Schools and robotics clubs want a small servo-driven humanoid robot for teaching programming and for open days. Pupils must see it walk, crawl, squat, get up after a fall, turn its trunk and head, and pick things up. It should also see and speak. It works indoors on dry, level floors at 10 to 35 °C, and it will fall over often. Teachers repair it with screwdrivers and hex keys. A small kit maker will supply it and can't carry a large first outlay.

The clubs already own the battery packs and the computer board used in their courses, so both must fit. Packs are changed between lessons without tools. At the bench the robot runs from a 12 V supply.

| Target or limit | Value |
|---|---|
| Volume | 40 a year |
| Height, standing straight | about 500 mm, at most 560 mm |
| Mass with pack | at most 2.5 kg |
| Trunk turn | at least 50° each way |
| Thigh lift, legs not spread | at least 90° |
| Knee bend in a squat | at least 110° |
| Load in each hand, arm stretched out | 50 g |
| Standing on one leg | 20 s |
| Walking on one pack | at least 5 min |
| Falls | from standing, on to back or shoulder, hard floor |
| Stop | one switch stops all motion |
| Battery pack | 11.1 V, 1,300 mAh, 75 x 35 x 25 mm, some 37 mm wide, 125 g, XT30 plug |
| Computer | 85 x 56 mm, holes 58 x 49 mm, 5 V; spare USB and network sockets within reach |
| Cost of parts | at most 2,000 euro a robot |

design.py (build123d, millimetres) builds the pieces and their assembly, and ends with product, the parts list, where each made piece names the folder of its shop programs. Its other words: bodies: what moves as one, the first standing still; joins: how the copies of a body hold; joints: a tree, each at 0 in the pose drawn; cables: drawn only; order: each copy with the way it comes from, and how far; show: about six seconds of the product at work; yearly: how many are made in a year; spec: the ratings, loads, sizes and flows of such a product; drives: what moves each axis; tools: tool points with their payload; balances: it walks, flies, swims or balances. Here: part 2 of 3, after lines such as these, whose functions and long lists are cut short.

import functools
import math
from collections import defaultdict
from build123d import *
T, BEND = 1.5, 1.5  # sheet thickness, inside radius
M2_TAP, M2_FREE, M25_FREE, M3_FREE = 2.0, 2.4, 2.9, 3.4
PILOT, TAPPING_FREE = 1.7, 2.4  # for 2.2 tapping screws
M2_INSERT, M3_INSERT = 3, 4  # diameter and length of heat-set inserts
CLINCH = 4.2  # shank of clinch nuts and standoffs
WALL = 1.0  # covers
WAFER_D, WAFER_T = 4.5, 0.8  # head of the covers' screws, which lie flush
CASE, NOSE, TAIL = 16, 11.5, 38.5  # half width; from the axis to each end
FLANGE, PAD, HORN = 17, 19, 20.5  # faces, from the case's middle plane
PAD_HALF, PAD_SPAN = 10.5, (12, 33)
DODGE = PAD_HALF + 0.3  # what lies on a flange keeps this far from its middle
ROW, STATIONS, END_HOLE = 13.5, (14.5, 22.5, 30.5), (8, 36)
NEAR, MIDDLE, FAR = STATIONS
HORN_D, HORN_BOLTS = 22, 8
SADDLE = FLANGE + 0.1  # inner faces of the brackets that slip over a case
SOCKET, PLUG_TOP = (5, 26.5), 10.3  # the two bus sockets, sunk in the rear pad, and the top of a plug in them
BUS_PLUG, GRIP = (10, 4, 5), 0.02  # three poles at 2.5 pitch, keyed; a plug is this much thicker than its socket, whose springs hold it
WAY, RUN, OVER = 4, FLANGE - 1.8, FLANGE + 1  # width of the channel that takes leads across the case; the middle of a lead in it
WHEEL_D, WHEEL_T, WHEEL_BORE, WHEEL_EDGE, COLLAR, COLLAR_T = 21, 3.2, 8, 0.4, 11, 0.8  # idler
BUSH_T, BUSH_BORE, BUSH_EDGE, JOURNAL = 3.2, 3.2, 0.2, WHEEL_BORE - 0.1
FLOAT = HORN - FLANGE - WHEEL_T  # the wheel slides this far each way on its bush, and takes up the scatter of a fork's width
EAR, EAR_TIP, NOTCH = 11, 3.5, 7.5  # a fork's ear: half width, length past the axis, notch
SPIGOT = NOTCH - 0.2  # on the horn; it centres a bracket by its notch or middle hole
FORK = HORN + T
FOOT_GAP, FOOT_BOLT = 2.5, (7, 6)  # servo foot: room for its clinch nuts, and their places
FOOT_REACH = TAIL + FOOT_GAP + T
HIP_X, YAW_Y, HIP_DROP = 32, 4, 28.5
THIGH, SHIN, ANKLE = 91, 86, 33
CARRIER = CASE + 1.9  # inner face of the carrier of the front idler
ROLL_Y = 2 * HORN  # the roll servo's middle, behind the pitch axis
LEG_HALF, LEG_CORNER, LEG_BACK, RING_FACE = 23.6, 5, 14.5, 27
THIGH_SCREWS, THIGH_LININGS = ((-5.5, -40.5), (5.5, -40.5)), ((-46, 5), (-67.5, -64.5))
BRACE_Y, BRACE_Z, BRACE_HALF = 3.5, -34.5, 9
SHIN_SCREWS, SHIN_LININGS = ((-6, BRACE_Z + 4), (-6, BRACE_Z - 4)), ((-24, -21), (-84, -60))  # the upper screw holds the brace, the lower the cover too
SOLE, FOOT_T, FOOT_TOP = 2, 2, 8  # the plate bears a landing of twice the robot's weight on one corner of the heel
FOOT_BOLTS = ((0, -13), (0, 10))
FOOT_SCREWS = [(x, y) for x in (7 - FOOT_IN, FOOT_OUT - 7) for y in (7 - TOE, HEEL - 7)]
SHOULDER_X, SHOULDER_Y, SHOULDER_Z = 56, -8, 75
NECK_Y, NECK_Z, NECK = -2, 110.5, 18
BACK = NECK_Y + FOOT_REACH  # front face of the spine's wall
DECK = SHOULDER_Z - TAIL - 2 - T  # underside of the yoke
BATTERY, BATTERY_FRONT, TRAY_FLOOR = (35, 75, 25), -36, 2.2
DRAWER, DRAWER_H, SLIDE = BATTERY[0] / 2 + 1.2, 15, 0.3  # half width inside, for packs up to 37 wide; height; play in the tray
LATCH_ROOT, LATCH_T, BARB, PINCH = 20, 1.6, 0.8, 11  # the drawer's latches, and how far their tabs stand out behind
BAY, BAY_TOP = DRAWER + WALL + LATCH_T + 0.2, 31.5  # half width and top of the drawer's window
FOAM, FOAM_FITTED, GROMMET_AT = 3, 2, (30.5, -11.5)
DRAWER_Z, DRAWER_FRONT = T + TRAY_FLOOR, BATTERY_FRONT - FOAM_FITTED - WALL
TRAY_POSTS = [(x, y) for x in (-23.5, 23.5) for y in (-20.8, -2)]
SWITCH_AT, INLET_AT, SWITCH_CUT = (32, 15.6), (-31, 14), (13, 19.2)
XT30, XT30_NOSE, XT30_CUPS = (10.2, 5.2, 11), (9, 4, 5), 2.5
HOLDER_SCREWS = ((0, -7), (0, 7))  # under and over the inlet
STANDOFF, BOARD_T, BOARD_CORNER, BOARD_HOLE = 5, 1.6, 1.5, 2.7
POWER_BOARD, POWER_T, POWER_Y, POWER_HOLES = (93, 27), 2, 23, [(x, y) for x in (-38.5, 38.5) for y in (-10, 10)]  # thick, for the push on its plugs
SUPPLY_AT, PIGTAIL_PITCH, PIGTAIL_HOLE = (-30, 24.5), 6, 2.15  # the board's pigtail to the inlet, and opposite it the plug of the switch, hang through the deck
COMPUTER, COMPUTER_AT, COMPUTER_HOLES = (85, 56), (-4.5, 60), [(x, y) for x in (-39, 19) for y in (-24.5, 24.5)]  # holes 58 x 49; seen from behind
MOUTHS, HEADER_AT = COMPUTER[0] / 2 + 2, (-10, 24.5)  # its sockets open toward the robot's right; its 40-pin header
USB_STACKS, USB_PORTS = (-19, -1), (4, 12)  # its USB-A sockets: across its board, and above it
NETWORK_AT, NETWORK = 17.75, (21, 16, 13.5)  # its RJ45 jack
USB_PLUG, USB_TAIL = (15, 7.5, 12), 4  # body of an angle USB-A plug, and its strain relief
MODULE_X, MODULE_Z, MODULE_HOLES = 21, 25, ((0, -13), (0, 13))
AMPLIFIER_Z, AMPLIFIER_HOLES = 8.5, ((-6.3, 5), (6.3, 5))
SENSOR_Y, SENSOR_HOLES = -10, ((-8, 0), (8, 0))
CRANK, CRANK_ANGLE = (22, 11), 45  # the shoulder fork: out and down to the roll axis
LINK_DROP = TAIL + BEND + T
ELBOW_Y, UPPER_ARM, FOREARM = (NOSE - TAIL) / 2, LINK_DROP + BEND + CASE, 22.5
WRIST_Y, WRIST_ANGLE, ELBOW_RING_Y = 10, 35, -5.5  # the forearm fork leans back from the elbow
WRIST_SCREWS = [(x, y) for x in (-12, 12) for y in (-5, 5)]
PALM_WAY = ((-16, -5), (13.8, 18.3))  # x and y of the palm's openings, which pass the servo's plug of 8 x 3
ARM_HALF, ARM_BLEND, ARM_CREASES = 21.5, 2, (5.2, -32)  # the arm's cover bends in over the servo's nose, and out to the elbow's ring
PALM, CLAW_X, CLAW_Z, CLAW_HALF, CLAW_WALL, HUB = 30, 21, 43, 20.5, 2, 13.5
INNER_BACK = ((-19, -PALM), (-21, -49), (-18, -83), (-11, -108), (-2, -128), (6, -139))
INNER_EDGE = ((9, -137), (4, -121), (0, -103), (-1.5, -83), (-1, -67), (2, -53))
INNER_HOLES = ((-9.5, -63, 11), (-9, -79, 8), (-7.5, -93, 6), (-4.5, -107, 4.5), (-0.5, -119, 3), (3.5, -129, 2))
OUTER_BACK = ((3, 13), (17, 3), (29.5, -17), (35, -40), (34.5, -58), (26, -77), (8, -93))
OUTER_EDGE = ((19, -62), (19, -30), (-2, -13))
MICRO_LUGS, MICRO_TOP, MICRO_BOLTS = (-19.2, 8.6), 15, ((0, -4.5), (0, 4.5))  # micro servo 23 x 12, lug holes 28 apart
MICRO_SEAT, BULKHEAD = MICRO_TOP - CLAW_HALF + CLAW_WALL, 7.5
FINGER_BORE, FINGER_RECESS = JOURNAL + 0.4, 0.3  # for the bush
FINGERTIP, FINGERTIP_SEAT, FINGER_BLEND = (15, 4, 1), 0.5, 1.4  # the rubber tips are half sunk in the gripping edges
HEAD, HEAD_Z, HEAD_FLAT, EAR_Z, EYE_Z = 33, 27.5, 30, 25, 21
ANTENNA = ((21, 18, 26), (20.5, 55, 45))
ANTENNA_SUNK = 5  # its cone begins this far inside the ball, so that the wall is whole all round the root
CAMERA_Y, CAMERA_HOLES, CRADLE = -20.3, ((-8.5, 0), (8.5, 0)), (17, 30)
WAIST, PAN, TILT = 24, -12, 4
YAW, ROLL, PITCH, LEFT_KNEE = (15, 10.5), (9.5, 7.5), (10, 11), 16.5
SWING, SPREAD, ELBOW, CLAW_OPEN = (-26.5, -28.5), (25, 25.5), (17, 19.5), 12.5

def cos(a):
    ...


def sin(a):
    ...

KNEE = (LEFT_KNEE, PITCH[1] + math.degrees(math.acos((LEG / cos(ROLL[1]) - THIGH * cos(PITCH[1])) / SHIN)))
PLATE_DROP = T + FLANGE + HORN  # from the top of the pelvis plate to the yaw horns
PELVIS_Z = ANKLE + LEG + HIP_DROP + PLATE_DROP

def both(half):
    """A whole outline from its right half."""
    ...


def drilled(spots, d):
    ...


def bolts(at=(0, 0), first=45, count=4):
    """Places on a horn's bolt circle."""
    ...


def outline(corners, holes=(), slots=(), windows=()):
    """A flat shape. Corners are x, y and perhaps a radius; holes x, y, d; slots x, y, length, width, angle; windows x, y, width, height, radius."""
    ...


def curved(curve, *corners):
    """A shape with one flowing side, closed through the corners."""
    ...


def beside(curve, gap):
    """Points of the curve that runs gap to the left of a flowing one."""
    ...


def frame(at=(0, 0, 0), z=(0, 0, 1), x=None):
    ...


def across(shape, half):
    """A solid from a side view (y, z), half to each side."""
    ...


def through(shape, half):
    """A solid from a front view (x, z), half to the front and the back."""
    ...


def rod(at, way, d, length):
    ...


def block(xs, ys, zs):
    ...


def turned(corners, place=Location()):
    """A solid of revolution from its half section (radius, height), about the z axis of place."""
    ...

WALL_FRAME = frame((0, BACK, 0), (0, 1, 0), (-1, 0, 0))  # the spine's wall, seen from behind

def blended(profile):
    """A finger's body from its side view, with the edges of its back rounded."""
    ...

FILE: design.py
def fingertips(tip, root, out):
    """The places of a finger's two rubber tips; its gripping edge runs from tip to root, and looks along x (out = 1) or against it."""
    way = Vector(root[0] - tip[0], 0, root[1] - tip[1]).normalized()
    return [frame((tip[0], s * (CLAW_HALF - FINGERTIP[1] / 2), tip[1]), Vector(0, out, 0).cross(way), way) * Pos(1, 0, -FINGERTIP_SEAT) for s in (1, -1)]


INNER_TIPS, OUTER_TIPS = fingertips(*INNER_EDGE[:2], 1), fingertips(OUTER_BACK[-1], OUTER_EDGE[0], -1)


def tip_seats(body, places):
    """Ledges that widen the side walls under the rubber tips, and the tips' seats in them."""
    length, half = FINGERTIP[0], FINGERTIP[1] / 2
    add([(place * block((0, length), (-half, half), (-1.2, 0))) & body for place in places])
    add([place * block((-3, length + 0.2), (-half - 0.2, half + 0.2), (0, 2)) for place in places], mode=Mode.SUBTRACT)


def make_fingertip():
    with BuildPart() as tip:
        extrude(outline([(x, s * FINGERTIP[1] / 2) for x, s in ((0, -1), (FINGERTIP[0], -1), (FINGERTIP[0], 1), (0, 1))]), amount=FINGERTIP[2])
    return tip.part


def make_inner_finger():
    """Fixed to the forearm; it holds the claw's servo."""
    inner, pad = CLAW_HALF - CLAW_WALL, -FOREARM - T
    with BuildSketch() as side:
        with BuildLine():
            Spline(*INNER_BACK)
            Line(INNER_BACK[-1], INNER_EDGE[0])
            Spline(*INNER_EDGE)
            Polyline(INNER_EDGE[-1], (12, -49), (14, -PALM), INNER_BACK[0])
        make_face()
        with Locations((CLAW_X, -CLAW_Z)):
            Circle(HUB + 0.6, mode=Mode.SUBTRACT)
    body = blended(side.sketch)
    with BuildPart() as finger:
        add(body)
        add(through(curved(beside(INNER_BACK, 1.6), (30, -150), (30, -30)), inner), mode=Mode.SUBTRACT)
        add([rod((x, s * (inner - 0.01), z), (0, s, 0), d, 3) for x, z, d in INNER_HOLES for s in (1, -1)], mode=Mode.SUBTRACT)
        add([block((-18.5, 8), (-inner - 0.2, inner + 0.2), (-PALM - 1.6, -PALM)), block((0, 24), (0.3 - inner, inner - 0.3), (-PALM - 1.6, -PALM))])
        add(across(outline(both([(EAR, -PALM), (EAR, pad - 1.5), (EAR - 1.5, pad)])), 16.5))  # the root, in the wrist channel
        bulkhead = outline([(-4, -PALM - 1), (24, -PALM - 1), (CLAW_X + 12, 6 - CLAW_Z, 2), (CLAW_X + 12, -CLAW_Z - 4, 2), (-4, -CLAW_Z - 4, 2)],
                           [(CLAW_X + x, -CLAW_Z, PILOT) for x in MICRO_LUGS], windows=[(CLAW_X - 5.3, -CLAW_Z - 2, 23.4, 16.8, 0.3)])
        add(Pos(0, MICRO_SEAT + BULKHEAD / 2, 0) * through(bulkhead, BULKHEAD / 2))
        post = outline([(CLAW_X - 9, -PALM - 1), (CLAW_X + 3, -PALM - 1), (CLAW_X + 5.5, -CLAW_Z - 5, 5), (CLAW_X - 5, -CLAW_Z - 5, 4)], [(CLAW_X, -CLAW_Z, M3_INSERT)])
        add(Pos(0, inner - 2.8, 0) * through(post, 2.5))  # carries the outer finger's bush
        add(rod((CLAW_X + MICRO_LUGS[0], -10, -CLAW_Z), (0, -1, 0), 4.5, 20), mode=Mode.SUBTRACT)  # for the driver
        add([rod((x, y, pad), (0, 0, -1), PILOT, 9) for x, y in WRIST_SCREWS], mode=Mode.SUBTRACT)
        add([block((-7, 7), (-7.5, 7.5), (-PALM, pad)), *(block(PALM_WAY[0], sorted(s * y for y in PALM_WAY[1]), (-PALM - 2, -PALM)) for s in (1, -1))], mode=Mode.SUBTRACT)  # the lead takes the rear one
        tip_seats(body, INNER_TIPS)
    return finger.part


def make_outer_finger():
    inner = CLAW_HALF - CLAW_WALL
    fork = outline(both([(0, -50, 1), (3, -60), (13, -79), (inner - 1, -95)]))
    body = blended(curved(OUTER_BACK, *OUTER_EDGE))
    with BuildPart() as finger:
        add([body, rod((0, -CLAW_HALF, 0), (0, 1, 0), 2 * HUB, 2 * CLAW_HALF)])
        add(through(curved(beside(OUTER_BACK, -1.6), (-20, -95), (-20, 20)), inner), mode=Mode.SUBTRACT)
        add(rod((0, -inner, 0), (0, 1, 0), 36, 2 * inner), mode=Mode.SUBTRACT)  # room for the servo and the palm
        add([Pos(30, 0, 0) * across(fork, 30), rod((0, 0, -51), (1, 0, 0), 4, 60)], mode=Mode.SUBTRACT)  # the slot ends in a round eye
        add([turned([(9.3, CLAW_HALF - 0.5), (HUB, CLAW_HALF - 0.5), (HUB - 0.6, CLAW_HALF + 2, 1), (10, CLAW_HALF + 2, 0.8)], frame(z=(0, s, 0))) for s in (1, -1)])
        add([rod((0, 0, 0), (0, 1, 0), FINGER_BORE, 30), rod((0, CLAW_HALF - FINGER_RECESS, 0), (0, 1, 0), COLLAR + 0.8, 3),
             *(rod((x, 0, z), (0, -1, 0), M2_FREE, 30) for x, z in MICRO_BOLTS)], mode=Mode.SUBTRACT)
        tip_seats(body, OUTER_TIPS)
    return finger.part


def ball(inset=0.0):
    return (Pos(0, 0, HEAD_Z) * Solid.make_sphere(HEAD - inset)) & block((inset - HEAD_FLAT, HEAD_FLAT - inset), (-40, 40), (-10, 70))


def neck_opening():
    return [block((-40, 40), (-40, 40), (-20, 2)), block((-24.2, 24.2), (-17, 17), (0, 9.5))]


def make_face_shell():
    eye = frame((0, 0, EYE_Z), (0, -1, 0))
    with BuildPart() as face:
        add(ball())
        add(ball(WALL) - turned([(0, 28.4), (6, 28.4), (13, 33), (0, 33)], eye), mode=Mode.SUBTRACT)
        add([block((-40, 40), (0, 40), (-10, 70)), *neck_opening(), turned([(0, 20), (4, 20), (4, 29.9), (11, 34), (0, 34)], eye)], mode=Mode.SUBTRACT)
        add([rod((s * HEAD_FLAT, 0, EAR_Z), (-s, 0, 0), 14, WALL) for s in (1, -1)])  # lugs under the ear rings
        add(rod((-40, 0, EAR_Z), (1, 0, 0), TAPPING_FREE, 80), mode=Mode.SUBTRACT)
    return face.part


def make_skull():
    with BuildPart() as skull:
        add(ball())
        for s in (1, -1):
            root, tip = (Vector(s * x, y, z) for x, y, z in ANTENNA)
            place, length = frame(root, tip - root), (tip - root).length
            add(turned([(0, -ANTENNA_SUNK), (7.7, -ANTENNA_SUNK), (5.6, length + 4, 3.5), (0, length + 4)], place))
            add(turned([(0, -3), (6.3, -3), (4.3, length + 1.5), (0, length + 1.5)], place), mode=Mode.SUBTRACT)
        add([ball(WALL), block((-40, 40), (-40, 0), (-10, 70)), *neck_opening()], mode=Mode.SUBTRACT)
        add(Pos(0, 20, 0) * through(outline(both([(5, 0), (5, 5, 2)])), 10), mode=Mode.SUBTRACT)  # for the two leads
        for s in (1, -1):  # lugs under the face's
            add(Pos(s * (HEAD_FLAT - 1.5 * WALL), 0, EAR_Z) * across(outline([(-6, -6, 5), (11, -6, 2), (11, 6, 2), (-6, 6, 5)]), WALL / 2))
            add(rod((s * (HEAD_FLAT - WALL), 0, EAR_Z), (s, 0, 0), 14.6, 2), mode=Mode.SUBTRACT)
            web = sorted((s * (FLANGE + 1), s * (FLANGE + 4)))  # forked over the cradle, so that the shells can't turn on their screws
            add((block(web, (11.5, 35), (CRADLE[0] - 4.5, CRADLE[1] + 8)) & ball(WALL / 2)) - block((-40, 40), (0, CASE + 1), (CRADLE[0] - 0.4, CRADLE[1] + 0.4)))
        add(rod((-40, 0, EAR_Z), (1, 0, 0), TAPPING_FREE, 80), mode=Mode.SUBTRACT)
    return skull.part


def make_ear_ring():
    with BuildPart() as piece:
        add(turned([(TAPPING_FREE / 2, 0), (12, 0), (11.3, 6, 1.8), (7.8, 6, 1.2), (6.5, 1.5), (TAPPING_FREE / 2, 1.5)]))
    return piece.part


def make_camera_cradle():
    """Slips down over the tilt servo, and carries the camera and the head's shells."""
    plan = outline(both([(13, CAMERA_Y), (FORK, -CASE - 0.5), (FORK, CASE + 0.5, 1), (FLANGE, CASE + 0.5), (FLANGE, DODGE), (HORN + 0.2, DODGE), (HORN + 0.2, -DODGE), (FLANGE, -DODGE), (FLANGE, -CASE - 0.3)]))
    with BuildPart() as cradle:
        extrude(Pos(0, 0, CRADLE[0]) * plan, amount=CRADLE[1] - CRADLE[0])
        add([rod((s * (FORK - 0.5), 0, EAR_Z), (s, 0, 0), 7, HEAD_FLAT - 2 * WALL - FORK + 0.5) for s in (1, -1)])
        add([rod((-40, 0, EAR_Z), (1, 0, 0), PILOT, 80), *(rod((-40, s * ROW, MIDDLE), (1, 0, 0), M2_FREE, 80) for s in (1, -1)),
             *(rod((x, -30, EYE_Z), (0, 1, 0), M2_INSERT, 20) for x, _ in CAMERA_HOLES)], mode=Mode.SUBTRACT)
    return cradle.part


def make_battery_tray():
    """Stands between floor and yoke; its rails guide the drawer."""
    half, front, end, rail = DRAWER + WALL + SLIDE, DRAWER_FRONT - SLIDE, LATCH_ROOT - 4, DRAWER_Z + DRAWER_H + SLIDE
    rim = [(half + WALL, front - WALL, 1), (half + WALL, end)]
    with BuildPart() as tray:
        extrude(Pos(0, 0, T) * outline(both([*rim, (half - 1, end), (half - 1, BACK - 5, 2)]), drilled(bolts(), 5), windows=[(0, 22, 28, 18, 3), (0, -24, 28, 22, 3)]), amount=TRAY_FLOOR)
        extrude(Pos(0, 0, T) * outline(both([*rim, (half, end), (half, front)])), amount=rail + WALL - T)
        add(block((4 - half, half - 4), (front - 2, front), (DRAWER_Z + 3, DECK)), mode=Mode.SUBTRACT)
        add([block(sorted((s * DRAWER, s * half)), (front, end), (rail, rail + WALL)) for s in (1, -1)])
        add([rod((x, y, T), (0, 0, 1), 6, DECK - T) for x, y in TRAY_POSTS])
        add([rod((x, y, T), (0, 0, 1), PILOT, DECK - T) for x, y in TRAY_POSTS], mode=Mode.SUBTRACT)
    return tray.part


def make_inlet_holder():
    """Screwed to the spine's wall from behind. The board's pigtail is laid in through its slit, and the inlet drawn back against its shoulder."""
    wide, high, deep = XT30
    seat, reach = deep - T, HOLDER_SCREWS[1][1] + 2.5
    with BuildPart() as holder:
        extrude(outline(both([(wide / 2 + 1.6, s * (high / 2 + 1.8), 1) for s in (-1, 1)])), amount=-seat - 1.2)
        extrude(outline(both([(2.6, s * reach, 2.4) for s in (-1, 1)]), drilled(HOLDER_SCREWS, PILOT)), amount=-7)
        add([block((-wide / 2 - 0.2, wide / 2 + 0.2), (-high / 2 - 0.2, high / 2 + 0.2), (-seat, 0)), block((-4.3, 4.3), (-1.8, 1.8), (-deep, 0)), block((0, wide), (-1.3, 1.3), (-deep, 0))], mode=Mode.SUBTRACT)
    return holder.part


def make_battery_drawer():
    """The pack lies in it, and nothing hard rubs on the cells. Its latches catch on the front of the spine's wall; pinched with 2 N, their tabs free it and draw it out."""
    half, end, tab = DRAWER + WALL, BATTERY_FRONT + BATTERY[1], BACK + T + PINCH
    face = half + LATCH_T
    latch = [(DRAWER, LATCH_ROOT - 3), (half, LATCH_ROOT - 3), (face, LATCH_ROOT), (face, BACK - 4), (BAY + BARB, BACK - 0.6), (BAY + BARB, BACK), (face, BACK),
             (face, tab - 2.5), (face + 1, tab - 1.5), (face + 1, tab, 0.6), (half, tab, 0.6), (half, LATCH_ROOT + 1), (DRAWER, LATCH_ROOT - 1)]
    with BuildPart() as drawer:
        extrude(outline(both([(half, DRAWER_FRONT, 1), (half, LATCH_ROOT - 1), (DRAWER - 2, LATCH_ROOT - 1), (DRAWER - 2, end + 1.5, 1)]), windows=[(0, -24, 24, 16, 3), (0, 24, 22, 18, 3)]), amount=WALL)
        extrude(outline(both([(half, DRAWER_FRONT, 1), (half, LATCH_ROOT - 1), (DRAWER, LATCH_ROOT - 1), (DRAWER, DRAWER_FRONT + WALL)])), amount=DRAWER_H)
        add(block((2 - DRAWER, DRAWER - 2), (end, end + 1.5), (0, DRAWER_H - 4)))  # the pack's lead passes over it
        for s in (1, -1):
            extrude(outline([(s * x, *rest) for x, *rest in latch]), amount=DRAWER_H, dir=(0, 0, 1))
    return drawer.part


def make_battery_pad():
    """In the drawer's front; the pack squeezes it by a third, and can't rattle."""
    with BuildPart() as pad:
        extrude(outline(both([(BATTERY[0] / 2 - 2, 0, 2), (BATTERY[0] / 2 - 2, DRAWER_H - WALL - 1, 2)])), amount=FOAM)
    return pad.part


def make_power_board():
    pigtail = [(SUPPLY_AT[0] + s * PIGTAIL_PITCH / 2, SUPPLY_AT[1] - POWER_Y, PIGTAIL_HOLE) for s in (1, -1)]
    with BuildPart() as board:
        extrude(outline(both([(POWER_BOARD[0] / 2, s * POWER_BOARD[1] / 2, BOARD_CORNER) for s in (-1, 1)]), [*drilled(POWER_HOLES, BOARD_HOLE), *pigtail]), amount=POWER_T)
    return board.part


# ======== Bought

CASE_HOLES = [(s * x, -y) for s in (1, -1) for x, y in [*((ROW, h) for h in STATIONS), END_HOLE]]
CASE_THREAD, PIVOT_THREAD = 5, 6.5


def keyed(wide, high, *_):
    """The section of a connector: one end has its corners cut off."""
    return outline([(-wide / 2, -high / 2), (wide / 2 - 1.2, -high / 2), (wide / 2, 1.2 - high / 2), (wide / 2, high / 2 - 1.2), (wide / 2 - 1.2, high / 2), (-wide / 2, high / 2)])


def socket(s):
    """The top of the plug in one of a servo's two sockets."""
    return Pos(s * SOCKET[0], -SOCKET[1], -PLUG_TOP) * Rot(0, 0, 90)


def make_bus_plug():
    with BuildPart() as body:
        extrude(keyed(BUS_PLUG[0], BUS_PLUG[1] + GRIP), amount=BUS_PLUG[2], dir=(0, 0, 1))
    return body.part


def make_servo_case():
    plan = both([(CASE - 3, -TAIL), (CASE, 3 - TAIL), (CASE, NOSE - 7), (CASE - 7, NOSE)])
    with BuildPart() as case:
        extrude(outline(plan), amount=FLANGE, both=True)
        chamfer(case.edges().filter_by(Plane.XY), 0.4)
        extrude(outline(both([(PAD_HALF, -PAD_SPAN[1], 1), (PAD_HALF, -PAD_SPAN[0], 1)])), amount=PAD, both=True)
        for s in (1, -1):
            add(block(sorted((s * (CASE - 1), s * CASE)), (-TAIL + 4.5, -10), (-10, 10)), mode=Mode.SUBTRACT)  # the waist between the flanges
            extrude(socket(s) * Pos(0, 0, BUS_PLUG[2]) * keyed(*BUS_PLUG), amount=PAD, dir=(0, 0, -1), mode=Mode.SUBTRACT)
            add(block((-CASE, CASE), (NOSE - 0.4, NOSE), (s * 7 - 0.2, s * 7 + 0.2)), mode=Mode.SUBTRACT)  # seams of the case
            add([rod((x, y, s * FLANGE), (0, 0, -s), M2_TAP, CASE_THREAD + 0.5) for x, y in CASE_HOLES], mode=Mode.SUBTRACT)
        floor = both([(CASE + 1, -PAD), (CASE + 1, WAY / 2 - RUN), (PAD_HALF + 1, WAY / 2 - RUN), (SOCKET[0] + 2, -PLUG_TOP)])
        add(Pos(0, -SOCKET[1], 0) * through(outline(floor), WAY / 2), mode=Mode.SUBTRACT)
        add([rod((0, 0, -FLANGE), (0, 0, 1), 3, PIVOT_THREAD + 0.5), rod((0, 0, FLANGE), (0, 0, -1), 8.1, 6.1)], mode=Mode.SUBTRACT)
    return case.part


def make_servo_horn():
    with BuildPart() as horn:
        add(turned([(0, FLANGE - 6), (4, FLANGE - 6), (4, FLANGE + 0.1), (HORN_D / 2, FLANGE + 0.1), (HORN_D / 2, HORN - 0.4), (HORN_D / 2 - 0.4, HORN),
                    (SPIGOT / 2, HORN), (SPIGOT / 2, HORN + 0.7), (SPIGOT / 2 - 0.3, HORN + 1), (3, HORN + 1), (3, HORN - 1.5), (2, HORN - 0.4), (0, HORN - 0.2)]))
        add([rod((x, y, HORN), (0, 0, -1), M2_TAP, WHEEL_T) for x, y in bolts(first=0)], mode=Mode.SUBTRACT)
    return horn.part


def make_micro_servo_case():
    with BuildPart() as case:
        add(block((-16.7, 6.1), (-6.1, 6.1), (-15.9, 6.8)))
        extrude(outline([(-21.45, -6.1, 1), (10.85, -6.1, 1), (10.85, 6.1, 1), (-21.45, 6.1, 1)], [(x, 0, TAPPING_FREE) for x in MICRO_LUGS]), amount=2.5)
        add([rod((0, 0, 6), (0, 0, 1), 11.6, 4.8), rod((-6.6, 0, 6), (0, 0, 1), 5.6, 4.8)])
        add(rod((0, 0, 6.8), (0, 0, 1), 4.9, 5), mode=Mode.SUBTRACT)
    return case.part


def make_micro_servo_horn():
    with BuildPart() as horn:
        add(turned([(0, 6.9), (2.4, 6.9), (2.4, 11), (6.3, 11), (6.3, MICRO_TOP), (0, MICRO_TOP)]))
        add([rod((x, y, 11), (0, 0, 1), M2_TAP, 4) for x, y in MICRO_BOLTS], mode=Mode.SUBTRACT)
    return horn.part


def circuit(size, holes, *parts, thickness=BOARD_T, hole=BOARD_HOLE):
    """A bought board, with its larger parts as x, y, width, length, height."""
    with BuildPart() as board:
        extrude(outline(both([(size[0] / 2, s * size[1] / 2, BOARD_CORNER) for s in (-1, 1)]), drilled(holes, hole)), amount=thickness)
        add([block((x - w / 2, x + w / 2), (y - d / 2, y + d / 2), (thickness, thickness + h)) for x, y, w, d, h in parts])
    return board.part


def usb_port(y, z):
    """The mouth of one of the computer's USB sockets, on its board."""
    return frame((MOUTHS, y, BOARD_T + z), (1, 0, 0), (0, 1, 0))


def make_computer():
    """Its header is drawn with the low plug that all leads share."""
    with BuildPart() as computer:
        add(circuit(COMPUTER, COMPUTER_HOLES, (MOUTHS - NETWORK[0] / 2, NETWORK_AT, *NETWORK), (-13, 4.5, 15, 15, 2.4), (2.5, 4.5, 10, 14, 1.2), (*HEADER_AT, 51, 5, 8.5), (11.5, -22, 7, 12, 6),
                    *((MOUTHS - 8.5, y, 17, 14, 16) for y in USB_STACKS)))
        add([usb_port(y, z) * block((-6, 6), (-2.25, 2.25), (-9, 0)) for y in USB_STACKS for z in USB_PORTS], mode=Mode.SUBTRACT)
        add(usb_port(NETWORK_AT, NETWORK[2] / 2) * block((-5.95, 5.95), (-4.2, 4.2), (-14, 0)), mode=Mode.SUBTRACT)
    return computer.part


def make_usb_plug():
    """USB-A, shell 12 x 4.5; its lead leaves by its broad side."""
    wide, thick, deep = USB_PLUG
    shell = (4.5 + GRIP) / 2
    with BuildPart() as plug:
        extrude(outline(both([(wide / 2, -thick / 2, 1.5), (wide / 2, thick / 2, 1.5)])), amount=deep)
        add([block((-6, 6), (-shell, shell), (-9, 0)), rod((0, 0, deep / 2), (0, -1, 0), 5, thick / 2 + USB_TAIL)])
    return plug.part


def make_bus_adapter():
    return circuit((20, 32), MODULE_HOLES, (0, 5, 10, 5, 6), (0, -4, 7, 7, 1.2), (7, -5, 5, 8, 3))


def make_pulse_controller():
    return circuit((22, 32), MODULE_HOLES, (0, 5, 16, 7.5, 8.5), (0, -3, 6, 6, 1.8), (-7.5, -5, 6, 8, 4))


def make_amplifier():
    return circuit((18, 16), AMPLIFIER_HOLES, (0, 4, 6.5, 7, 8.5), (0, -2.5, 3, 3, 1), (0, -6.2, 13, 2.5, 8.5))


def make_inertial_sensor():
    return circuit((22, 15), SENSOR_HOLES, (0, -2, 4, 4, 1), (0, 5, 10, 2.5, 8.5))


def make_camera():
    with BuildPart() as camera:
        add(circuit((22, 12), CAMERA_HOLES, (0, 0, 10, 10, 3.5), thickness=WALL, hole=M2_FREE))
        add(turned([(0, 4), (3.5, 4), (3.5, 9.6), (2.6, 9.6), (1.5, 10.1), (0, 10.3)]))
    return camera.part


SPEAKER_D = 20  # outside diameter
SPEAKER_H = 4  # depth over all
SPEAKER_RIM = 1.6  # width of the gasket on the rim
SPEAKER_RIM_H = 0.5  # gasket thickness
SPEAKER_TRAY = 2  # basket depth, rim to floor
SPEAKER_FLOOR = 14.6  # diameter of the basket's floor
SPEAKER_CUP = 10  # magnet cup diameter
SPEAKER_VENT = 1.6  # vents in the floor


def make_speaker_basket():
    a, b, g = SPEAKER_D / 2 - SPEAKER_RIM - 0.8, SPEAKER_FLOOR / 2, -SPEAKER_RIM_H
    with BuildPart() as basket:
        with BuildSketch(Plane.XZ):  # 0.5 mm sheet, pressed to a tray with a flat rim
            with BuildLine():
                Polyline((0, -SPEAKER_TRAY), (b, -SPEAKER_TRAY), (a, g), (SPEAKER_D / 2, g), (SPEAKER_D / 2, g - 0.5), (a + 0.5, g - 0.5), (b + 0.4, -SPEAKER_TRAY - 0.5), (0, -SPEAKER_TRAY - 0.5), close=True)
            make_face()
        revolve(axis=Axis.Z)
        with PolarLocations((SPEAKER_CUP + SPEAKER_FLOOR) / 4, 6):
            Cylinder(SPEAKER_VENT / 2, 100, mode=Mode.SUBTRACT)
        with Locations((0, 0, -SPEAKER_H)):
            Cylinder(SPEAKER_CUP / 2, SPEAKER_H - SPEAKER_TRAY, align=(Align.CENTER, Align.CENTER, Align.MIN))  # the magnet in its cup
        fillet(basket.edges().group_by(Axis.Z)[0], 0.5)
    return basket.part


def make_speaker_cone():
    a, g, c = SPEAKER_D / 2 - SPEAKER_RIM, -SPEAKER_RIM_H, SPEAKER_CUP * 0.36
    roll, low = 0.07 * SPEAKER_D, -SPEAKER_TRAY + 0.6
    with BuildPart() as cone:
        with BuildSketch(Plane.XZ):  # rim, roll, cone and dome: one curve drawn twice, 0.25 mm apart
            with BuildLine():
                for up in (0, 0.25):
                    Line((a - 0.02, g + up), (a - 0.8, g + up))
                    ThreePointArc((a - 0.8, g + up), (a - 0.8 - roll / 2, g + up + 0.1 * roll), (a - 0.8 - roll, g + up))
                    Line((a - 0.8 - roll, g + up), (c, low + up))
                    ThreePointArc((c, low + up), (c / 2, low + up + 0.19 * c), (0, low + up + 0.25 * c))
                Line((a - 0.02, g), (a - 0.02, g + 0.25))
                Line((0, low + 0.25 * c), (0, low + 0.25 * c + 0.25))
            make_face()
        revolve(axis=Axis.Z)
    return cone.part


def make_speaker_gasket():
    with BuildPart() as gasket:
        Cylinder(SPEAKER_D / 2, SPEAKER_RIM_H, align=(Align.CENTER, Align.CENTER, Align.MAX))
        Cylinder(SPEAKER_D / 2 - SPEAKER_RIM, SPEAKER_RIM_H, align=(Align.CENTER, Align.CENTER, Align.MAX), mode=Mode.SUBTRACT)
    return gasket.part

def make_speaker_terminals():
    wide = (SPEAKER_FLOOR - SPEAKER_CUP) / 2 - 0.6
    with BuildPart() as terminals:
        with Locations((0, -(SPEAKER_FLOOR + SPEAKER_CUP) / 4, -SPEAKER_TRAY - 0.5)):
            Box(SPEAKER_CUP * 0.38, wide, 0.6, align=(Align.CENTER, Align.CENTER, Align.MAX))
        with Locations((-SPEAKER_CUP * 0.1, -(SPEAKER_FLOOR + SPEAKER_CUP) / 4, -SPEAKER_TRAY - 1.1), (SPEAKER_CUP * 0.1, -(SPEAKER_FLOOR + SPEAKER_CUP) / 4, -SPEAKER_TRAY - 1.1)):
            Cylinder(min(wide, SPEAKER_CUP * 0.2) * 0.4, 0.2, align=(Align.CENTER, Align.CENTER, Align.MAX))  # solder
    return terminals.part


def make_battery():
    with BuildPart() as pack:
        Box(*BATTERY, align=(Align.CENTER, Align.MIN, Align.MIN))
        fillet(pack.edges().filter_by(Axis.Y), 2)
    return pack.part


ROCKER_SWITCH_L = 21  # rim length, in front of the panel
ROCKER_SWITCH_W = 15  # rim width
ROCKER_SWITCH_RIM = 2  # rim thickness
ROCKER_SWITCH_CUT_L = 19.2  # cut-out length
ROCKER_SWITCH_CUT_W = 13  # cut-out width
ROCKER_SWITCH_PANEL_MIN = 0.8  # thinnest panel
ROCKER_SWITCH_PANEL_MAX = 2.5  # thickest panel
ROCKER_SWITCH_DEPTH = 12.5  # body depth behind the panel's front, without the tabs
ROCKER_SWITCH_TILT = 10  # tilt of the rocker to either side
ROCKER_SWITCH_TAB_W = 4.8  # width of the push-on tabs
ROCKER_SWITCH_TAB_L = 7.5  # length of the tabs
ROCKER_SWITCH_TABS = [[0, 0], [7, 0]]  # tabs' places, x and y


def make_rocker_switch_housing():
    with BuildPart() as housing:
        with Locations((0, 0, ROCKER_SWITCH_RIM / 2)):
            Box(ROCKER_SWITCH_L, ROCKER_SWITCH_W, ROCKER_SWITCH_RIM)
        fillet(housing.edges().filter_by(Axis.Z), 1)
        chamfer(housing.faces().sort_by(Axis.Z)[-1].edges(), 0.5)
        with Locations((0, 0, -ROCKER_SWITCH_DEPTH / 2)):
            Box(ROCKER_SWITCH_CUT_L - 0.3, ROCKER_SWITCH_CUT_W - 0.3, ROCKER_SWITCH_DEPTH)
        with BuildSketch(Plane.XZ):  # snap wedges at both ends; their slopes take every panel thickness
            end = ROCKER_SWITCH_CUT_L / 2 - 0.2
            Polygon((end, -ROCKER_SWITCH_PANEL_MIN), (end + 0.75, -ROCKER_SWITCH_PANEL_MAX - 0.4), (end, -ROCKER_SWITCH_DEPTH * 0.65), align=None)
            mirror(about=Plane.YZ)
        extrude(amount=ROCKER_SWITCH_CUT_W * 0.22, both=True)
        with Locations((0, 0, -2.5 - ROCKER_SWITCH_L / 10)):  # well for the rocker
            Box(ROCKER_SWITCH_CUT_L - 2.3, ROCKER_SWITCH_CUT_W - 1.7, ROCKER_SWITCH_L, align=(Align.CENTER, Align.CENTER, Align.MIN), mode=Mode.SUBTRACT)
        with Locations(Location((0, 0, ROCKER_SWITCH_RIM / 2), (90, 0, 0))):
            Cylinder(0.65, ROCKER_SWITCH_CUT_W - 0.8, mode=Mode.SUBTRACT)  # the rocker's pivots snap in here
        with Locations(*[(x, y, -ROCKER_SWITCH_DEPTH - ROCKER_SWITCH_TAB_L / 2) for x, y in ROCKER_SWITCH_TABS]):
            Box(0.8, ROCKER_SWITCH_TAB_W, ROCKER_SWITCH_TAB_L)
        with Locations(*[Location((x, y, -ROCKER_SWITCH_DEPTH - ROCKER_SWITCH_TAB_L * 0.6), (0, 90, 0)) for x, y in ROCKER_SWITCH_TABS]):
            Cylinder(ROCKER_SWITCH_TAB_W / 7, 2, mode=Mode.SUBTRACT)
    return housing.part


def make_rocker_switch_rocker():
    r, slope = ROCKER_SWITCH_CUT_L / 2 - 1.3, math.tan(math.radians(ROCKER_SWITCH_TILT))
    top = ROCKER_SWITCH_RIM / 2 + 0.3  # height of the V's bottom above the pivot
    with BuildPart() as level:
        with BuildSketch(Plane.XZ):
            Circle(r)
            Polygon((0, top), (r, top + r * slope), (r, -2), (-r, -2), (-r, top + r * slope), align=None, mode=Mode.INTERSECT)
        extrude(amount=ROCKER_SWITCH_CUT_W / 2 - 1, both=True)
        with Locations(Location((0, 0, 0), (90, 0, 0))):
            Cylinder(0.6, ROCKER_SWITCH_CUT_W - 0.9)
        with BuildSketch(Plane(Location((0.55 * r, 0, top + 0.55 * r * slope), (0, -ROCKER_SWITCH_TILT, 0)))):
            Rectangle(r * 0.4, 0.6)  # I: on
        extrude(amount=-0.2, mode=Mode.SUBTRACT)
        with BuildSketch(Plane(Location((-0.55 * r, 0, top + 0.55 * r * slope), (0, ROCKER_SWITCH_TILT, 0)))):
            Circle(r * 0.2)  # O: off
            Circle(r * 0.2 - 0.5, mode=Mode.SUBTRACT)
        extrude(amount=-0.2, mode=Mode.SUBTRACT)
    with BuildPart() as rocker:  # drawn off, its O end pressed
        with Locations(Location((0, 0, ROCKER_SWITCH_RIM / 2), (0, -ROCKER_SWITCH_TILT, 0))):
            add(level.part)
    return rocker.part


RUBBER_GROMMET_HOLE = 12  # hole in the panel
RUBBER_GROMMET_T = 1.5  # panel thickness
RUBBER_GROMMET_BORE = 8  # bore, for the cable
RUBBER_GROMMET_OD = 16  # flange diameter
RUBBER_GROMMET_F = 2  # flange thickness, each side
RUBBER_GROMMET_H = 5.5  # height over all
RUBBER_GROMMET_SKIN = 0  # skin that closes the bore at the outer face, 0 if open


def make_rubber_grommet_grommet():
    with BuildPart() as grommet:
        with Locations((0, 0, RUBBER_GROMMET_F / 2), (0, 0, -RUBBER_GROMMET_T - RUBBER_GROMMET_F / 2)):
            Cylinder(RUBBER_GROMMET_OD / 2, RUBBER_GROMMET_F)
        fillet(grommet.edges(), 0.4 * RUBBER_GROMMET_F)
        with Locations((0, 0, -RUBBER_GROMMET_T / 2)):
            Cylinder(RUBBER_GROMMET_HOLE / 2, RUBBER_GROMMET_T)  # the groove that the panel sits in
        with Locations((0, 0, RUBBER_GROMMET_F - RUBBER_GROMMET_SKIN)):
            Cylinder(RUBBER_GROMMET_BORE / 2, RUBBER_GROMMET_H - RUBBER_GROMMET_SKIN, align=(Align.CENTER, Align.CENTER, Align.MAX), mode=Mode.SUBTRACT)
        rims = grommet.edges().filter_by(GeomType.CIRCLE).filter_by(lambda e: abs(e.radius - RUBBER_GROMMET_BORE / 2) < 0.01).sort_by(Axis.Z)
        fillet(rims[:1] if RUBBER_GROMMET_SKIN else rims, 0.2 * RUBBER_GROMMET_F)
    return grommet.part


def make_battery_inlet():
    with BuildPart() as inlet:
        extrude(keyed(*XT30), amount=XT30[2], dir=(0, 0, -1))
        extrude(keyed(*XT30_NOSE), amount=XT30_NOSE[2], dir=(0, 0, -1), mode=Mode.SUBTRACT)
        add([rod((s * 2.5, 0, -XT30[2]), (0, 0, -1), 2.6, XT30_CUPS) for s in (1, -1)])  # solder cups
    return inlet.part


def make_battery_plug():
    with BuildPart() as body:
        extrude(keyed(*XT30), amount=7, dir=(0, 0, 1))
        extrude(keyed(XT30_NOSE[0], XT30_NOSE[1] + GRIP), amount=XT30_NOSE[2], dir=(0, 0, -1))
    return body.part


def pan_screw(d, length, head, high, tip=0.25):
    with BuildPart() as screw:
        add(turned([(0, -length), (d / 2 - min(tip, 0.8), -length), (d / 2, tip - length), (d / 2, 0), (head / 2, 0), (head / 2, 0.45 * high), (0.3 * head, high), (0, high)]))
        with BuildSketch(Plane.XY.offset(high)):
            Rectangle(0.5 * head, 0.13 * head)
            Rectangle(0.13 * head, 0.5 * head)
        extrude(amount=-0.55 * high, mode=Mode.SUBTRACT)
    return screw.part


def button_screw(length):
    with BuildPart() as screw:
        add(turned([(0, -length), (1.15, -length), (1.5, 0.35 - length), (1.5, 0), (2.85, 0), (2.85, 0.3), (2.3, 1), (1.3, 1.65), (0, 1.65)]))
        with BuildSketch(Plane.XY.offset(1.65)):
            RegularPolygon(1, 6, major_radius=False)
        extrude(amount=-1, mode=Mode.SUBTRACT)
    return screw.part


def wafer_screw(length):
    with BuildPart() as screw:
        add(turned([(0, -length), (1, -length), (1.25, 0.25 - length), (1.25, 0), (WAFER_D / 2, 0), (WAFER_D / 2, WAFER_T, 0.3), (0, WAFER_T)]))
        with BuildSketch(Plane.XY.offset(WAFER_T)):
            Rectangle(2.2, 0.5)
            Rectangle(0.5, 2.2)
        extrude(amount=-0.7, mode=Mode.SUBTRACT)
    return screw.part


def cap_screw(d, length, head, key):
    with BuildPart() as screw:
        add(turned([(0, -length), (0.375 * d, -length), (d / 2, d / 8 - length), (d / 2, 0), (head / 2, 0), (head / 2, d, 0.2), (0, d)]))
        with BuildSketch(Plane.XY.offset(d)):
            RegularPolygon(key / 2, 6, major_radius=False)
        extrude(amount=-0.55 * d, mode=Mode.SUBTRACT)
    return screw.part


def make_clinch_nut(d):
    return turned([(d / 2, -0.9), (CLINCH / 2, -0.9), (CLINCH / 2, 0), (3.15, 0), (3.15, 1.5), (d / 2, 1.5)])


def make_standoff():
    return turned([(1.25, 0), (CLINCH / 2, 0), (CLINCH / 2, STANDOFF), (1.25, STANDOFF)])


def make_insert(d, size):
    return turned([(d / 2, -size), (size / 2, -size), (size / 2, 0), (d / 2, 0)])


# ======== The skeleton

X, Y, Z = Vector(1, 0, 0), Vector(0, 1, 0), Vector(0, 0, 1)
FLIP = Rot(0, 180, 0)
SIDES = (("left", 1), ("right", -1))
LINK, JOINTS = {"pelvis": Pos(0, YAW_Y, PELVIS_Z)}, []


def toward(place, way):
    return (place * Pos(way)).position - place.position


def hinge(name, on, moves, at, about, posed, low, high):
    """An axis; its range is given from the straight stand, and is set in the servo's memory short of where the shells meet."""
    seat = LINK[on] * Pos(at)
    LINK[moves] = seat * Location((0, 0, 0), about, posed)
    JOINTS.append({"name": name, "type": "hinge", "on": on, "moves": moves, "at": seat.position, "axis": toward(seat, about), "range": [round(low - posed, 1), round(high - posed, 1)]})


hinge("waist", "pelvis", "torso", (0, 0, FLANGE + HORN), Z, WAIST, -60, 60)
hinge("head pan", "torso", "neck", (0, NECK_Y, NECK_Z), Z, PAN, -90, 90)
hinge("head tilt", "neck", "head", (0, 0, NECK), X, TILT, -30, 30)
hinge("power switch", "torso", "rocker", (SWITCH_AT[0], BACK + T + ROCKER_SWITCH_RIM / 2, SWITCH_AT[1]), X, 0, 0, 2 * ROCKER_SWITCH_TILT)
JOINTS[-1]["holds_by"] = ["Switch rocker-1", "Switch housing-1"]  # by its own toggle spring
for k, (side, s) in enumerate(SIDES):
    hinge(f"{side} shoulder pitch", "torso", f"{side} shoulder", (s * SHOULDER_X, SHOULDER_Y, SHOULDER_Z), -X, SWING[k], -150, 150)  # the servo's whole travel; past 100 the arm is spread to clear its cap, by 60 at the end
    hinge(f"{side} shoulder roll", f"{side} shoulder", f"{side} upper arm", (s * CRANK[0], 0, -CRANK[1]), -s * Y, SPREAD[k], 0, 90)
    hinge(f"{side} elbow", f"{side} upper arm", f"{side} forearm", (0, ELBOW_Y, -UPPER_ARM), -X, ELBOW[k], 0, 110)
    hinge(f"{side} claw", f"{side} forearm", f"{side} finger", (s * CLAW_X, WRIST_Y, -CLAW_Z), -s * Y, CLAW_OPEN, 0, 60)  # at 0 the rubber tips meet
    hinge(f"{side} hip yaw", "pelvis", f"{side} hip", (s * HIP_X, 0, -PLATE_DROP), s * Z, YAW[k], -22, 45)  # inward the fork meets the flap; past 30 outward the other leg turns along
    hinge(f"{side} hip roll", f"{side} hip", f"{side} hip block", (0, -YAW_Y, -HIP_DROP), -s * Y, ROLL[k], -10, 33)  # outward the thigh's ring meets the fork
    hinge(f"{side} hip pitch", f"{side} hip block", f"{side} thigh", (0, 0, 0), -X, PITCH[k], -20, 100)  # backward the servo meets the cover
    hinge(f"{side} knee", f"{side} thigh", f"{side} shin", (0, 0, -THIGH), X, KNEE[k], 0, 125)  # past 90 hip and ankle bend along, as in a squat; at the end their servos meet
    hinge(f"{side} ankle pitch", f"{side} shin", f"{side} ankle block", (0, 0, -SHIN), -X, KNEE[k] - PITCH[k], -20, 60)  # toes down the servo meets the cover
    hinge(f"{side} ankle roll", f"{side} ankle block", f"{side} foot", (0, 0, 0), s * Y, ROLL[k], -30, 30)


# ======== Where each copy sits, in the order of assembly

PLACES, BODIES, ORDER, JOINS, DRIVES, SERVOS = defaultdict(list), {link: [] for link in LINK}, [], [], [], {}
GRADES = {"Standard servo": (1.5, 354), "Strong servo": (1.8, 582), "Micro servo": (0.3, 500)}  # stall N m, degrees a second
STEADY = 0.2  # the share of its stall torque that such a servo holds for long


def aim(link, at, z, tail):
    """A place on a link, with its z axis along z and its -y along tail."""
    return LINK[link] * frame(at, z, Vector(z).cross(Vector(tail)))


def put(piece, link, *places, way=None, travel=60):
    """The step that puts copies of a piece on a link; they come from way, in the first one's own axes."""
    names = [f"{piece}-{len(PLACES[piece]) + k + 1}" for k in range(len(places))]
    PLACES[piece] += places
    BODIES[link] += names
    return {"put": names, "from": toward(places[0], way), "travel": travel} if way else {"put": names}


def screws(piece, link, face, spots=((0, 0),), lift=0.0):
    return put(piece, link, *[face * Pos(x, y, lift) for x, y in spots], way=Z, travel=12)


def either_side(piece, link, middle, spots, lift):
    """Screws from both sides of a middle plane, at spots that are the same seen from one side."""
    return [screws(piece, link, middle, spots, lift), screws(piece, link, middle * FLIP, [(-x, y) for x, y in spots], lift)]


def joined(step, to, how):
    JOINS.extend([name, to["put"][0], how] for name in step["put"])
    return step


def group(name, *steps):
    ORDER.append({"group": name, "steps": list(steps)})
    return f"@{name}"


def bring(name, place=None, way=None, travel=80):
    return {"put": [name], "from": toward(place, way), "travel": travel} if way else {"put": [name]}


def by_way_of(step, link, *moves):
    """A step whose way in turns corners: these moves lead from its place outward, in the link's axes."""
    return {"put": step["put"], "path": [toward(LINK[link], move) for move in moves]}


def servo(joint, grade, case_link, case, horn_link, horn, way=None, travel=60):
    step = put(f"{grade} case", case_link, case, way=way, travel=travel)
    step["put"] += put(f"{grade} horn", horn_link, horn)["put"]
    stall, speed = GRADES[grade]
    DRIVES.append({"joint": joint, "by": list(step["put"]), "rated": round(STEADY * stall, 2), "peak": stall, "speed": speed})
    SERVOS[joint] = step, case_link, case
    return step


def plug_in(joint, *ways):
    """The step that plugs leads into a servo: into the sockets that lie toward these ways, in its link's axes."""
    step, link, case = SERVOS[joint]
    return joined(put("Bus plug", link, *[case * socket(round(toward(LINK[link], way).dot(toward(case, X)))) for way in ways], way=-Z, travel=10), step, "press")


def idler(case_link, wheel_link, seat, screw):
    return [put("Idler wheel", wheel_link, seat * Pos(0, 0, FLOAT), way=Z, travel=10), put("Idler bush", case_link, seat, way=Z, travel=10),
            screws(screw, case_link, seat, lift=BUSH_T)]


def rear_idler(case_link, wheel_link, ears):
    return idler(case_link, wheel_link, ears * FLIP * Pos(0, 0, FLANGE), "Button screw M3x8")


def ear_screws(link, ears):
    return either_side("Screw M2x4", link, ears, bolts(first=180, count=3), FORK)


def case_screws(link, case, *stations):
    return either_side("Screw M2x5", link, case, [(s * ROW, -h) for s in (1, -1) for h in stations], SADDLE + T)


def thrust_ring(link, case):
    return put("Thrust ring", link, case * Pos(0, 0, FLANGE), way=Z, travel=10)


def with_nuts(name, piece, link, place, spots):
    """A piece of sheet with clinch nuts pressed into its base."""
    sheet = put(piece, link, place)
    return group(name, sheet, joined(put("Clinch nut M3", link, *[place * Pos(x, y, T) for x, y in spots], way=Z, travel=10), sheet, "press"))


def side_nuts(sheet, link, spots, inner):
    """Clinch nuts pressed into both side flanges from within."""
    return [joined(put("Clinch nut M2.5", link, *[LINK[link] * frame((s * inner, y, z), -s * X) for y, z in spots], way=Z, travel=6), sheet, "press") for s in (1, -1)]


def footed(name, link, case):
    """The servo foot at a servo's tail: its group, its outer face, and its bolts."""
    foot, spots = case * frame((0, -FOOT_REACH, 0), Y, Z), [(s * FOOT_BOLT[0], s * FOOT_BOLT[1]) for s in (1, -1)]
    return with_nuts(name, "Servo foot", link, foot, spots), foot * FLIP, [(-x, y) for x, y in spots]


def cross_block(name, s, fork_link, limb_link, up):
    """Hip or ankle: a roll servo behind a pitch servo. Gives the steps before the fork, those for its rear ear, and those that close the block."""
    link, tail = f"{name} block", up * Z
    roll, pitch, limb = aim(link, (0, ROLL_Y, 0), -Y, tail), aim(link, (0, 0, 0), s * X, tail), aim(limb_link, (0, 0, -SHIN * (up > 0)), s * X, tail)
    centre = Vector(0, -YAW_Y, -HIP_DROP) * (up < 0)
    horn, front = aim(fork_link, centre + ROLL_Y * Y, -Y, -tail) * Rot(0, 0, 45), aim(fork_link, centre - (CARRIER + T) * Y, -Y, -tail)
    carrier = aim(link, (0, -CARRIER - T, 0), Y, tail)
    forward, backward = ([(toward(LINK[link], e * Y).dot(toward(pitch, X)) * ROW, -h) for h in rows] for e, rows in ((-1, (NEAR, MIDDLE)), (1, (NEAR, FAR))))
    *wheel, pivot = idler(link, fork_link, front, "Button screw M3x6")
    unit = group(f"{name} pitch unit", servo(f"{name} pitch", "Strong servo", link, pitch, limb_link, limb), plug_in(f"{name} pitch", Y),
                 bring(with_nuts(f"{name} carrier", "Idler carrier", link, carrier, [(0, 0)]), carrier, -Z, 30),
                 *either_side("Screw M2x5", link, pitch, forward, SADDLE + T), *rear_idler(link, limb_link, limb), *wheel)
    plates = [put("Pairing plate", link, LINK[link] * frame((e * (FLANGE + T), 0, up * MIDDLE), -e * X, Y), way=-X, travel=30) for e in (1, -1)]
    first = [servo(f"{name} roll", "Strong servo", link, roll, fork_link, horn), *plates, screws("Screw M2x5", link, roll, [(e * ROW, -h) for e in (1, -1) for h in (NEAR, FAR)], FLANGE + T)]
    last = [bring(unit, LINK[link], tail), *either_side("Screw M2x5", link, pitch, backward, FLANGE + T), pivot,
            screws("Screw M2x4", fork_link, front, bolts(first=180, count=4 if up > 0 else 3), HORN - FLANGE + T), plug_in(f"{name} roll", s * X)]
    return first, screws("Screw M2x4", fork_link, horn, bolts(first=0), FORK), last, limb


def leg(side, s):
    hip, thigh, shin, foot = (f"{side} {part}" for part in ("hip", "thigh", "shin", "foot"))

    first, rear, last, hip_ears = cross_block(hip, s, hip, thigh, -1)
    yaw, yaw_horn = aim("pelvis", (s * HIP_X, 0, -T - FLANGE), -Z, Y), aim(hip, (0, 0, HORN), -Z, Y) * Rot(0, 0, 45)
    swivel = group(f"{hip} yaw unit", servo(f"{hip} yaw", "Standard servo", "pelvis", yaw, hip, yaw_horn), thrust_ring("pelvis", yaw))
    hips = group(hip, *first, put("Hip fork", hip, LINK[hip] * Pos(0, -YAW_Y, 0) * FLIP, way=-Y), rear, bring(swivel, yaw, -Z, 60), screws("Screw M2x4", hip, yaw_horn, bolts(first=0), FORK), *last)

    knee, knee_ears = aim(thigh, (0, 0, -THIGH), s * X, Z), aim(shin, (0, 0, 0), s * X, -Z)
    base, face, spots = footed(f"{side} knee foot", thigh, knee)
    fork = put("Thigh fork", thigh, LINK[thigh] * Pos(0, 0, FOOT_REACH - THIGH))
    thighs = group(thigh, fork, *side_nuts(fork, thigh, THIGH_SCREWS, HORN), bring(base, LINK[thigh], -Z, 30), screws("Button screw M3x5", thigh, face, spots, T),
                   servo(f"{side} knee", "Strong servo", thigh, knee, shin, knee_ears, Y), *case_screws(thigh, knee, FAR), *rear_idler(thigh, shin, knee_ears))

    brace, flank = put("Shin brace", shin, aim(shin, (0, BRACE_Y, BRACE_Z), -Y, -Z)), aim(shin, (0, 0, 0), X, -Z)
    shins = group(shin, brace, *side_nuts(brace, shin, SHIN_SCREWS, HORN - T),
                  *[put("Shin plate", shin, aim(shin, (x, 0, 0), X, -Z), way=e * Z, travel=20) for x, e in ((HORN, 1), (-FORK, -1))],
                  put("Shin cover", shin, LINK[shin], way=-Y), *either_side("Wafer screw M2.5x6", shin, flank, SHIN_SCREWS[:1], FORK),
                  *either_side("Wafer screw M2.5x6", shin, flank, SHIN_SCREWS[1:], LEG_HALF - WAFER_T))

    ground = LINK[foot] * Pos(0, 0, -ANKLE)
    up, down = (lambda low, high: ground * Pos(0, 0, low) if s > 0 else ground * Pos(0, 0, high) * FLIP), ground * Pos(0, 0, SOLE) * FLIP
    cover, plate, corners = put(f"{side.title()} foot cover", foot, ground), put("Foot plate", foot, up(SOLE, SOLE + FOOT_T), way=-s * Z, travel=20), [(-s * x, y) for x, y in FOOT_SCREWS]
    sole = group(f"{side} sole", cover, joined(screws("Insert M2x3", foot, down, corners, -FOOT_T), cover, "press"), plate, screws("Screw M2x4", foot, down, corners),
                 joined(put("Sole", foot, up(0, SOLE), way=-s * Z, travel=20), plate, "glue"))
    first, rear, last, ankle_ears = cross_block(f"{side} ankle", s, foot, shin, 1)
    fork = with_nuts(f"{side} ankle fork", "Ankle fork", foot, ground * Pos(0, 0, SOLE + FOOT_T), FOOT_BOLTS)
    feet = group(foot, *first, bring(fork, ground, -Y), rear, bring(sole, ground, -Z, 30), screws("Button screw M3x5", foot, down, FOOT_BOLTS), *last, plug_in(f"{side} ankle pitch", -Y))

    whole = group(f"{side} leg", bring(hips), bring(thighs, LINK[thigh], -Z), *ear_screws(thigh, hip_ears), bring(shins, LINK[shin], -Z), *ear_screws(shin, knee_ears),
                  bring(feet, LINK[shin], -Z), *ear_screws(shin, ankle_ears), plug_in(f"{side} knee", Y, -Y),
                  put("Thigh cover", thigh, LINK[thigh], way=-Y), *either_side("Wafer screw M2.5x4", thigh, aim(thigh, (0, 0, 0), X, -Z), THIGH_SCREWS, LEG_HALF - WAFER_T))
    return [bring(whole, LINK["pelvis"], -Z), screws("Screw M2x5", "pelvis", yaw * FLIP, [(e * ROW, -h) for e in (1, -1) for h in (NEAR, FAR)], FLANGE + T),
            plug_in(f"{hip} yaw", X, -X), plug_in(f"{hip} roll", -s * X)]


def arm(side, s):
    shoulder, upper, fore, finger = (f"{side} {part}" for part in ("shoulder", "upper arm", "forearm", "finger"))
    wrist = LINK[fore] * Pos(0, WRIST_Y, 0)
    hand = wrist * Rot(0, 0, 90 - 90 * s)  # the right claw is the left one turned round
    pivot, micro = hand * Pos(CLAW_X, 0, -CLAW_Z), hand * frame((CLAW_X, MICRO_SEAT, -CLAW_Z), -Y, X)
    post, fixed = pivot * frame((0, CLAW_HALF - CLAW_WALL - 0.3, 0), Y), put("Inner finger", fore, hand)
    moving = put("Outer finger", finger, pivot)
    jaw = group(f"{side} outer finger", moving, joined(put("Fingertip", finger, *[pivot * tip for tip in OUTER_TIPS], way=Z, travel=8), moving, "glue"))
    claw = group(f"{side} claw", fixed, joined(put("Insert M3x4", fore, post, way=Z, travel=10), fixed, "press"),
                 joined(put("Fingertip", fore, *[hand * tip for tip in INNER_TIPS], way=Z, travel=8), fixed, "glue"),
                 servo(f"{side} claw", "Micro servo", fore, micro, finger, micro, -Y, 30), screws("Tapping screw 2.2x9.5", fore, micro, [(x, 0) for x in MICRO_LUGS], 2.5),
                 bring(jaw, pivot, X, 60), screws("Cover screw M2x5", finger, micro, MICRO_BOLTS, MICRO_TOP + CLAW_WALL),
                 put("Idler bush", fore, post, way=Z, travel=10), screws("Button screw M3x8", fore, post, lift=BUSH_T),
                 put("Wrist channel", fore, hand * Pos(0, 0, -FOREARM - T), way=Z, travel=20), put("Forearm fork", fore, wrist * Pos(0, 0, -FOREARM), way=Z, travel=20),
                 screws("Tapping screw 2.2x9.5", fore, hand, WRIST_SCREWS, T - FOREARM))

    roll, roll_ears = aim(upper, (0, 0, 0), -Y, -Z), aim(shoulder, (s * CRANK[0], 0, -CRANK[1]), -Y, (-s * sin(CRANK_ANGLE), 0, cos(CRANK_ANGLE)))
    elbow, elbow_ears = aim(upper, (0, ELBOW_Y, -UPPER_ARM), s * X, Y), aim(fore, (0, 0, 0), s * X, (0, sin(WRIST_ANGLE), -cos(WRIST_ANGLE)))
    whole = group(f"{side} arm", put("Arm link", upper, LINK[upper] * Pos(0, 0, -LINK_DROP)),
                  servo(f"{shoulder} roll", "Standard servo", upper, roll, shoulder, roll_ears, Y), *case_screws(upper, roll, FAR), *rear_idler(upper, shoulder, roll_ears),
                  servo(f"{side} elbow", "Standard servo", upper, elbow, fore, elbow_ears, -s * X), *either_side("Screw M2x5", upper, elbow, [(s * ROW, -h) for h in (NEAR, FAR)], SADDLE + T),
                  *rear_idler(upper, fore, elbow_ears), bring(claw, elbow_ears, -Y), *ear_screws(fore, elbow_ears), plug_in(f"{side} elbow", -Z), plug_in(f"{shoulder} roll", s * X))
    fork = aim(shoulder, (0, 0, 0), s * X, -Z)
    return [put("Shoulder fork", shoulder, fork, way=Z), screws("Screw M2x4", shoulder, fork, bolts(first=0), T), bring(whole, roll_ears, Y), *ear_screws(shoulder, roll_ears),
            plug_in(f"{shoulder} roll", -s * X), put(f"{side.title()} arm cover", upper, LINK[upper], way=s * X), *either_side("Cover screw M2x8", upper, roll, [(s * ROW, -NEAR)], ARM_HALF)]


def head():
    link, ears = "head", aim("neck", (0, 0, NECK), X, -Z)
    tilt, eye, sides = aim(link, (0, 0, 0), X, Z), aim(link, (0, CAMERA_Y, EYE_Z), -Y, -Z), [LINK[link] * frame((s * HEAD_FLAT, 0, EAR_Z), s * X) for s in (1, -1)]
    cradle = put("Camera cradle", link, LINK[link], way=Z)
    whole = group(link, servo("head tilt", "Standard servo", link, tilt, "neck", ears), *rear_idler(link, "neck", ears), plug_in("head tilt", Y), cradle,
                  joined(screws("Insert M2x3", link, eye, CAMERA_HOLES), cradle, "press"), *either_side("Cover screw M2x8", link, tilt, [(s * ROW, -MIDDLE) for s in (1, -1)], FORK),
                  put("Camera", link, eye, way=Z, travel=20), screws("Screw M2x4", link, eye, CAMERA_HOLES, WALL),
                  put("Skull", link, LINK[link], way=Y), put("Face shell", link, LINK[link], way=-Y),
                  *[step for place in sides for step in (put("Ear ring", link, place, way=Z, travel=20), screws("Tapping screw 2.2x9.5", link, place, lift=1.5))])
    return [put("Neck fork", "neck", LINK["neck"], way=Z), screws("Screw M2x4", "neck", LINK["neck"], bolts(), T), bring(whole, LINK["neck"], Z), *ear_screws("neck", ears),
            by_way_of(plug_in("head pan", -X), "torso", -20 * Z, -12 * X, 45 * Y)]  # reached through a window of the spine's wall


def standoffs(sheet, face, spots):
    return joined(put("Standoff M2.5x5", "torso", *[face * Pos(x, y) for x, y in spots], way=-Z, travel=10), sheet, "press")


def mounted(piece, face, spots, thickness=BOARD_T):
    """A board on the standoffs of a face."""
    return [put(piece, "torso", face * Pos(0, 0, STANDOFF), way=Z, travel=30), screws("Screw M2.5x5", "torso", face, spots, STANDOFF + thickness)]


BACK_WALL = LINK["torso"] * WALL_FRAME
COMPUTER_FACE = BACK_WALL * Pos(COMPUTER_AT)
POWER_FACE = LINK["torso"] * Pos(0, POWER_Y, DECK)
USB_IN_USE = [COMPUTER_FACE * Pos(0, 0, STANDOFF) * usb_port(y, USB_PORTS[0]) for y in USB_STACKS]  # bus adapter and camera; the outer two sockets stay free
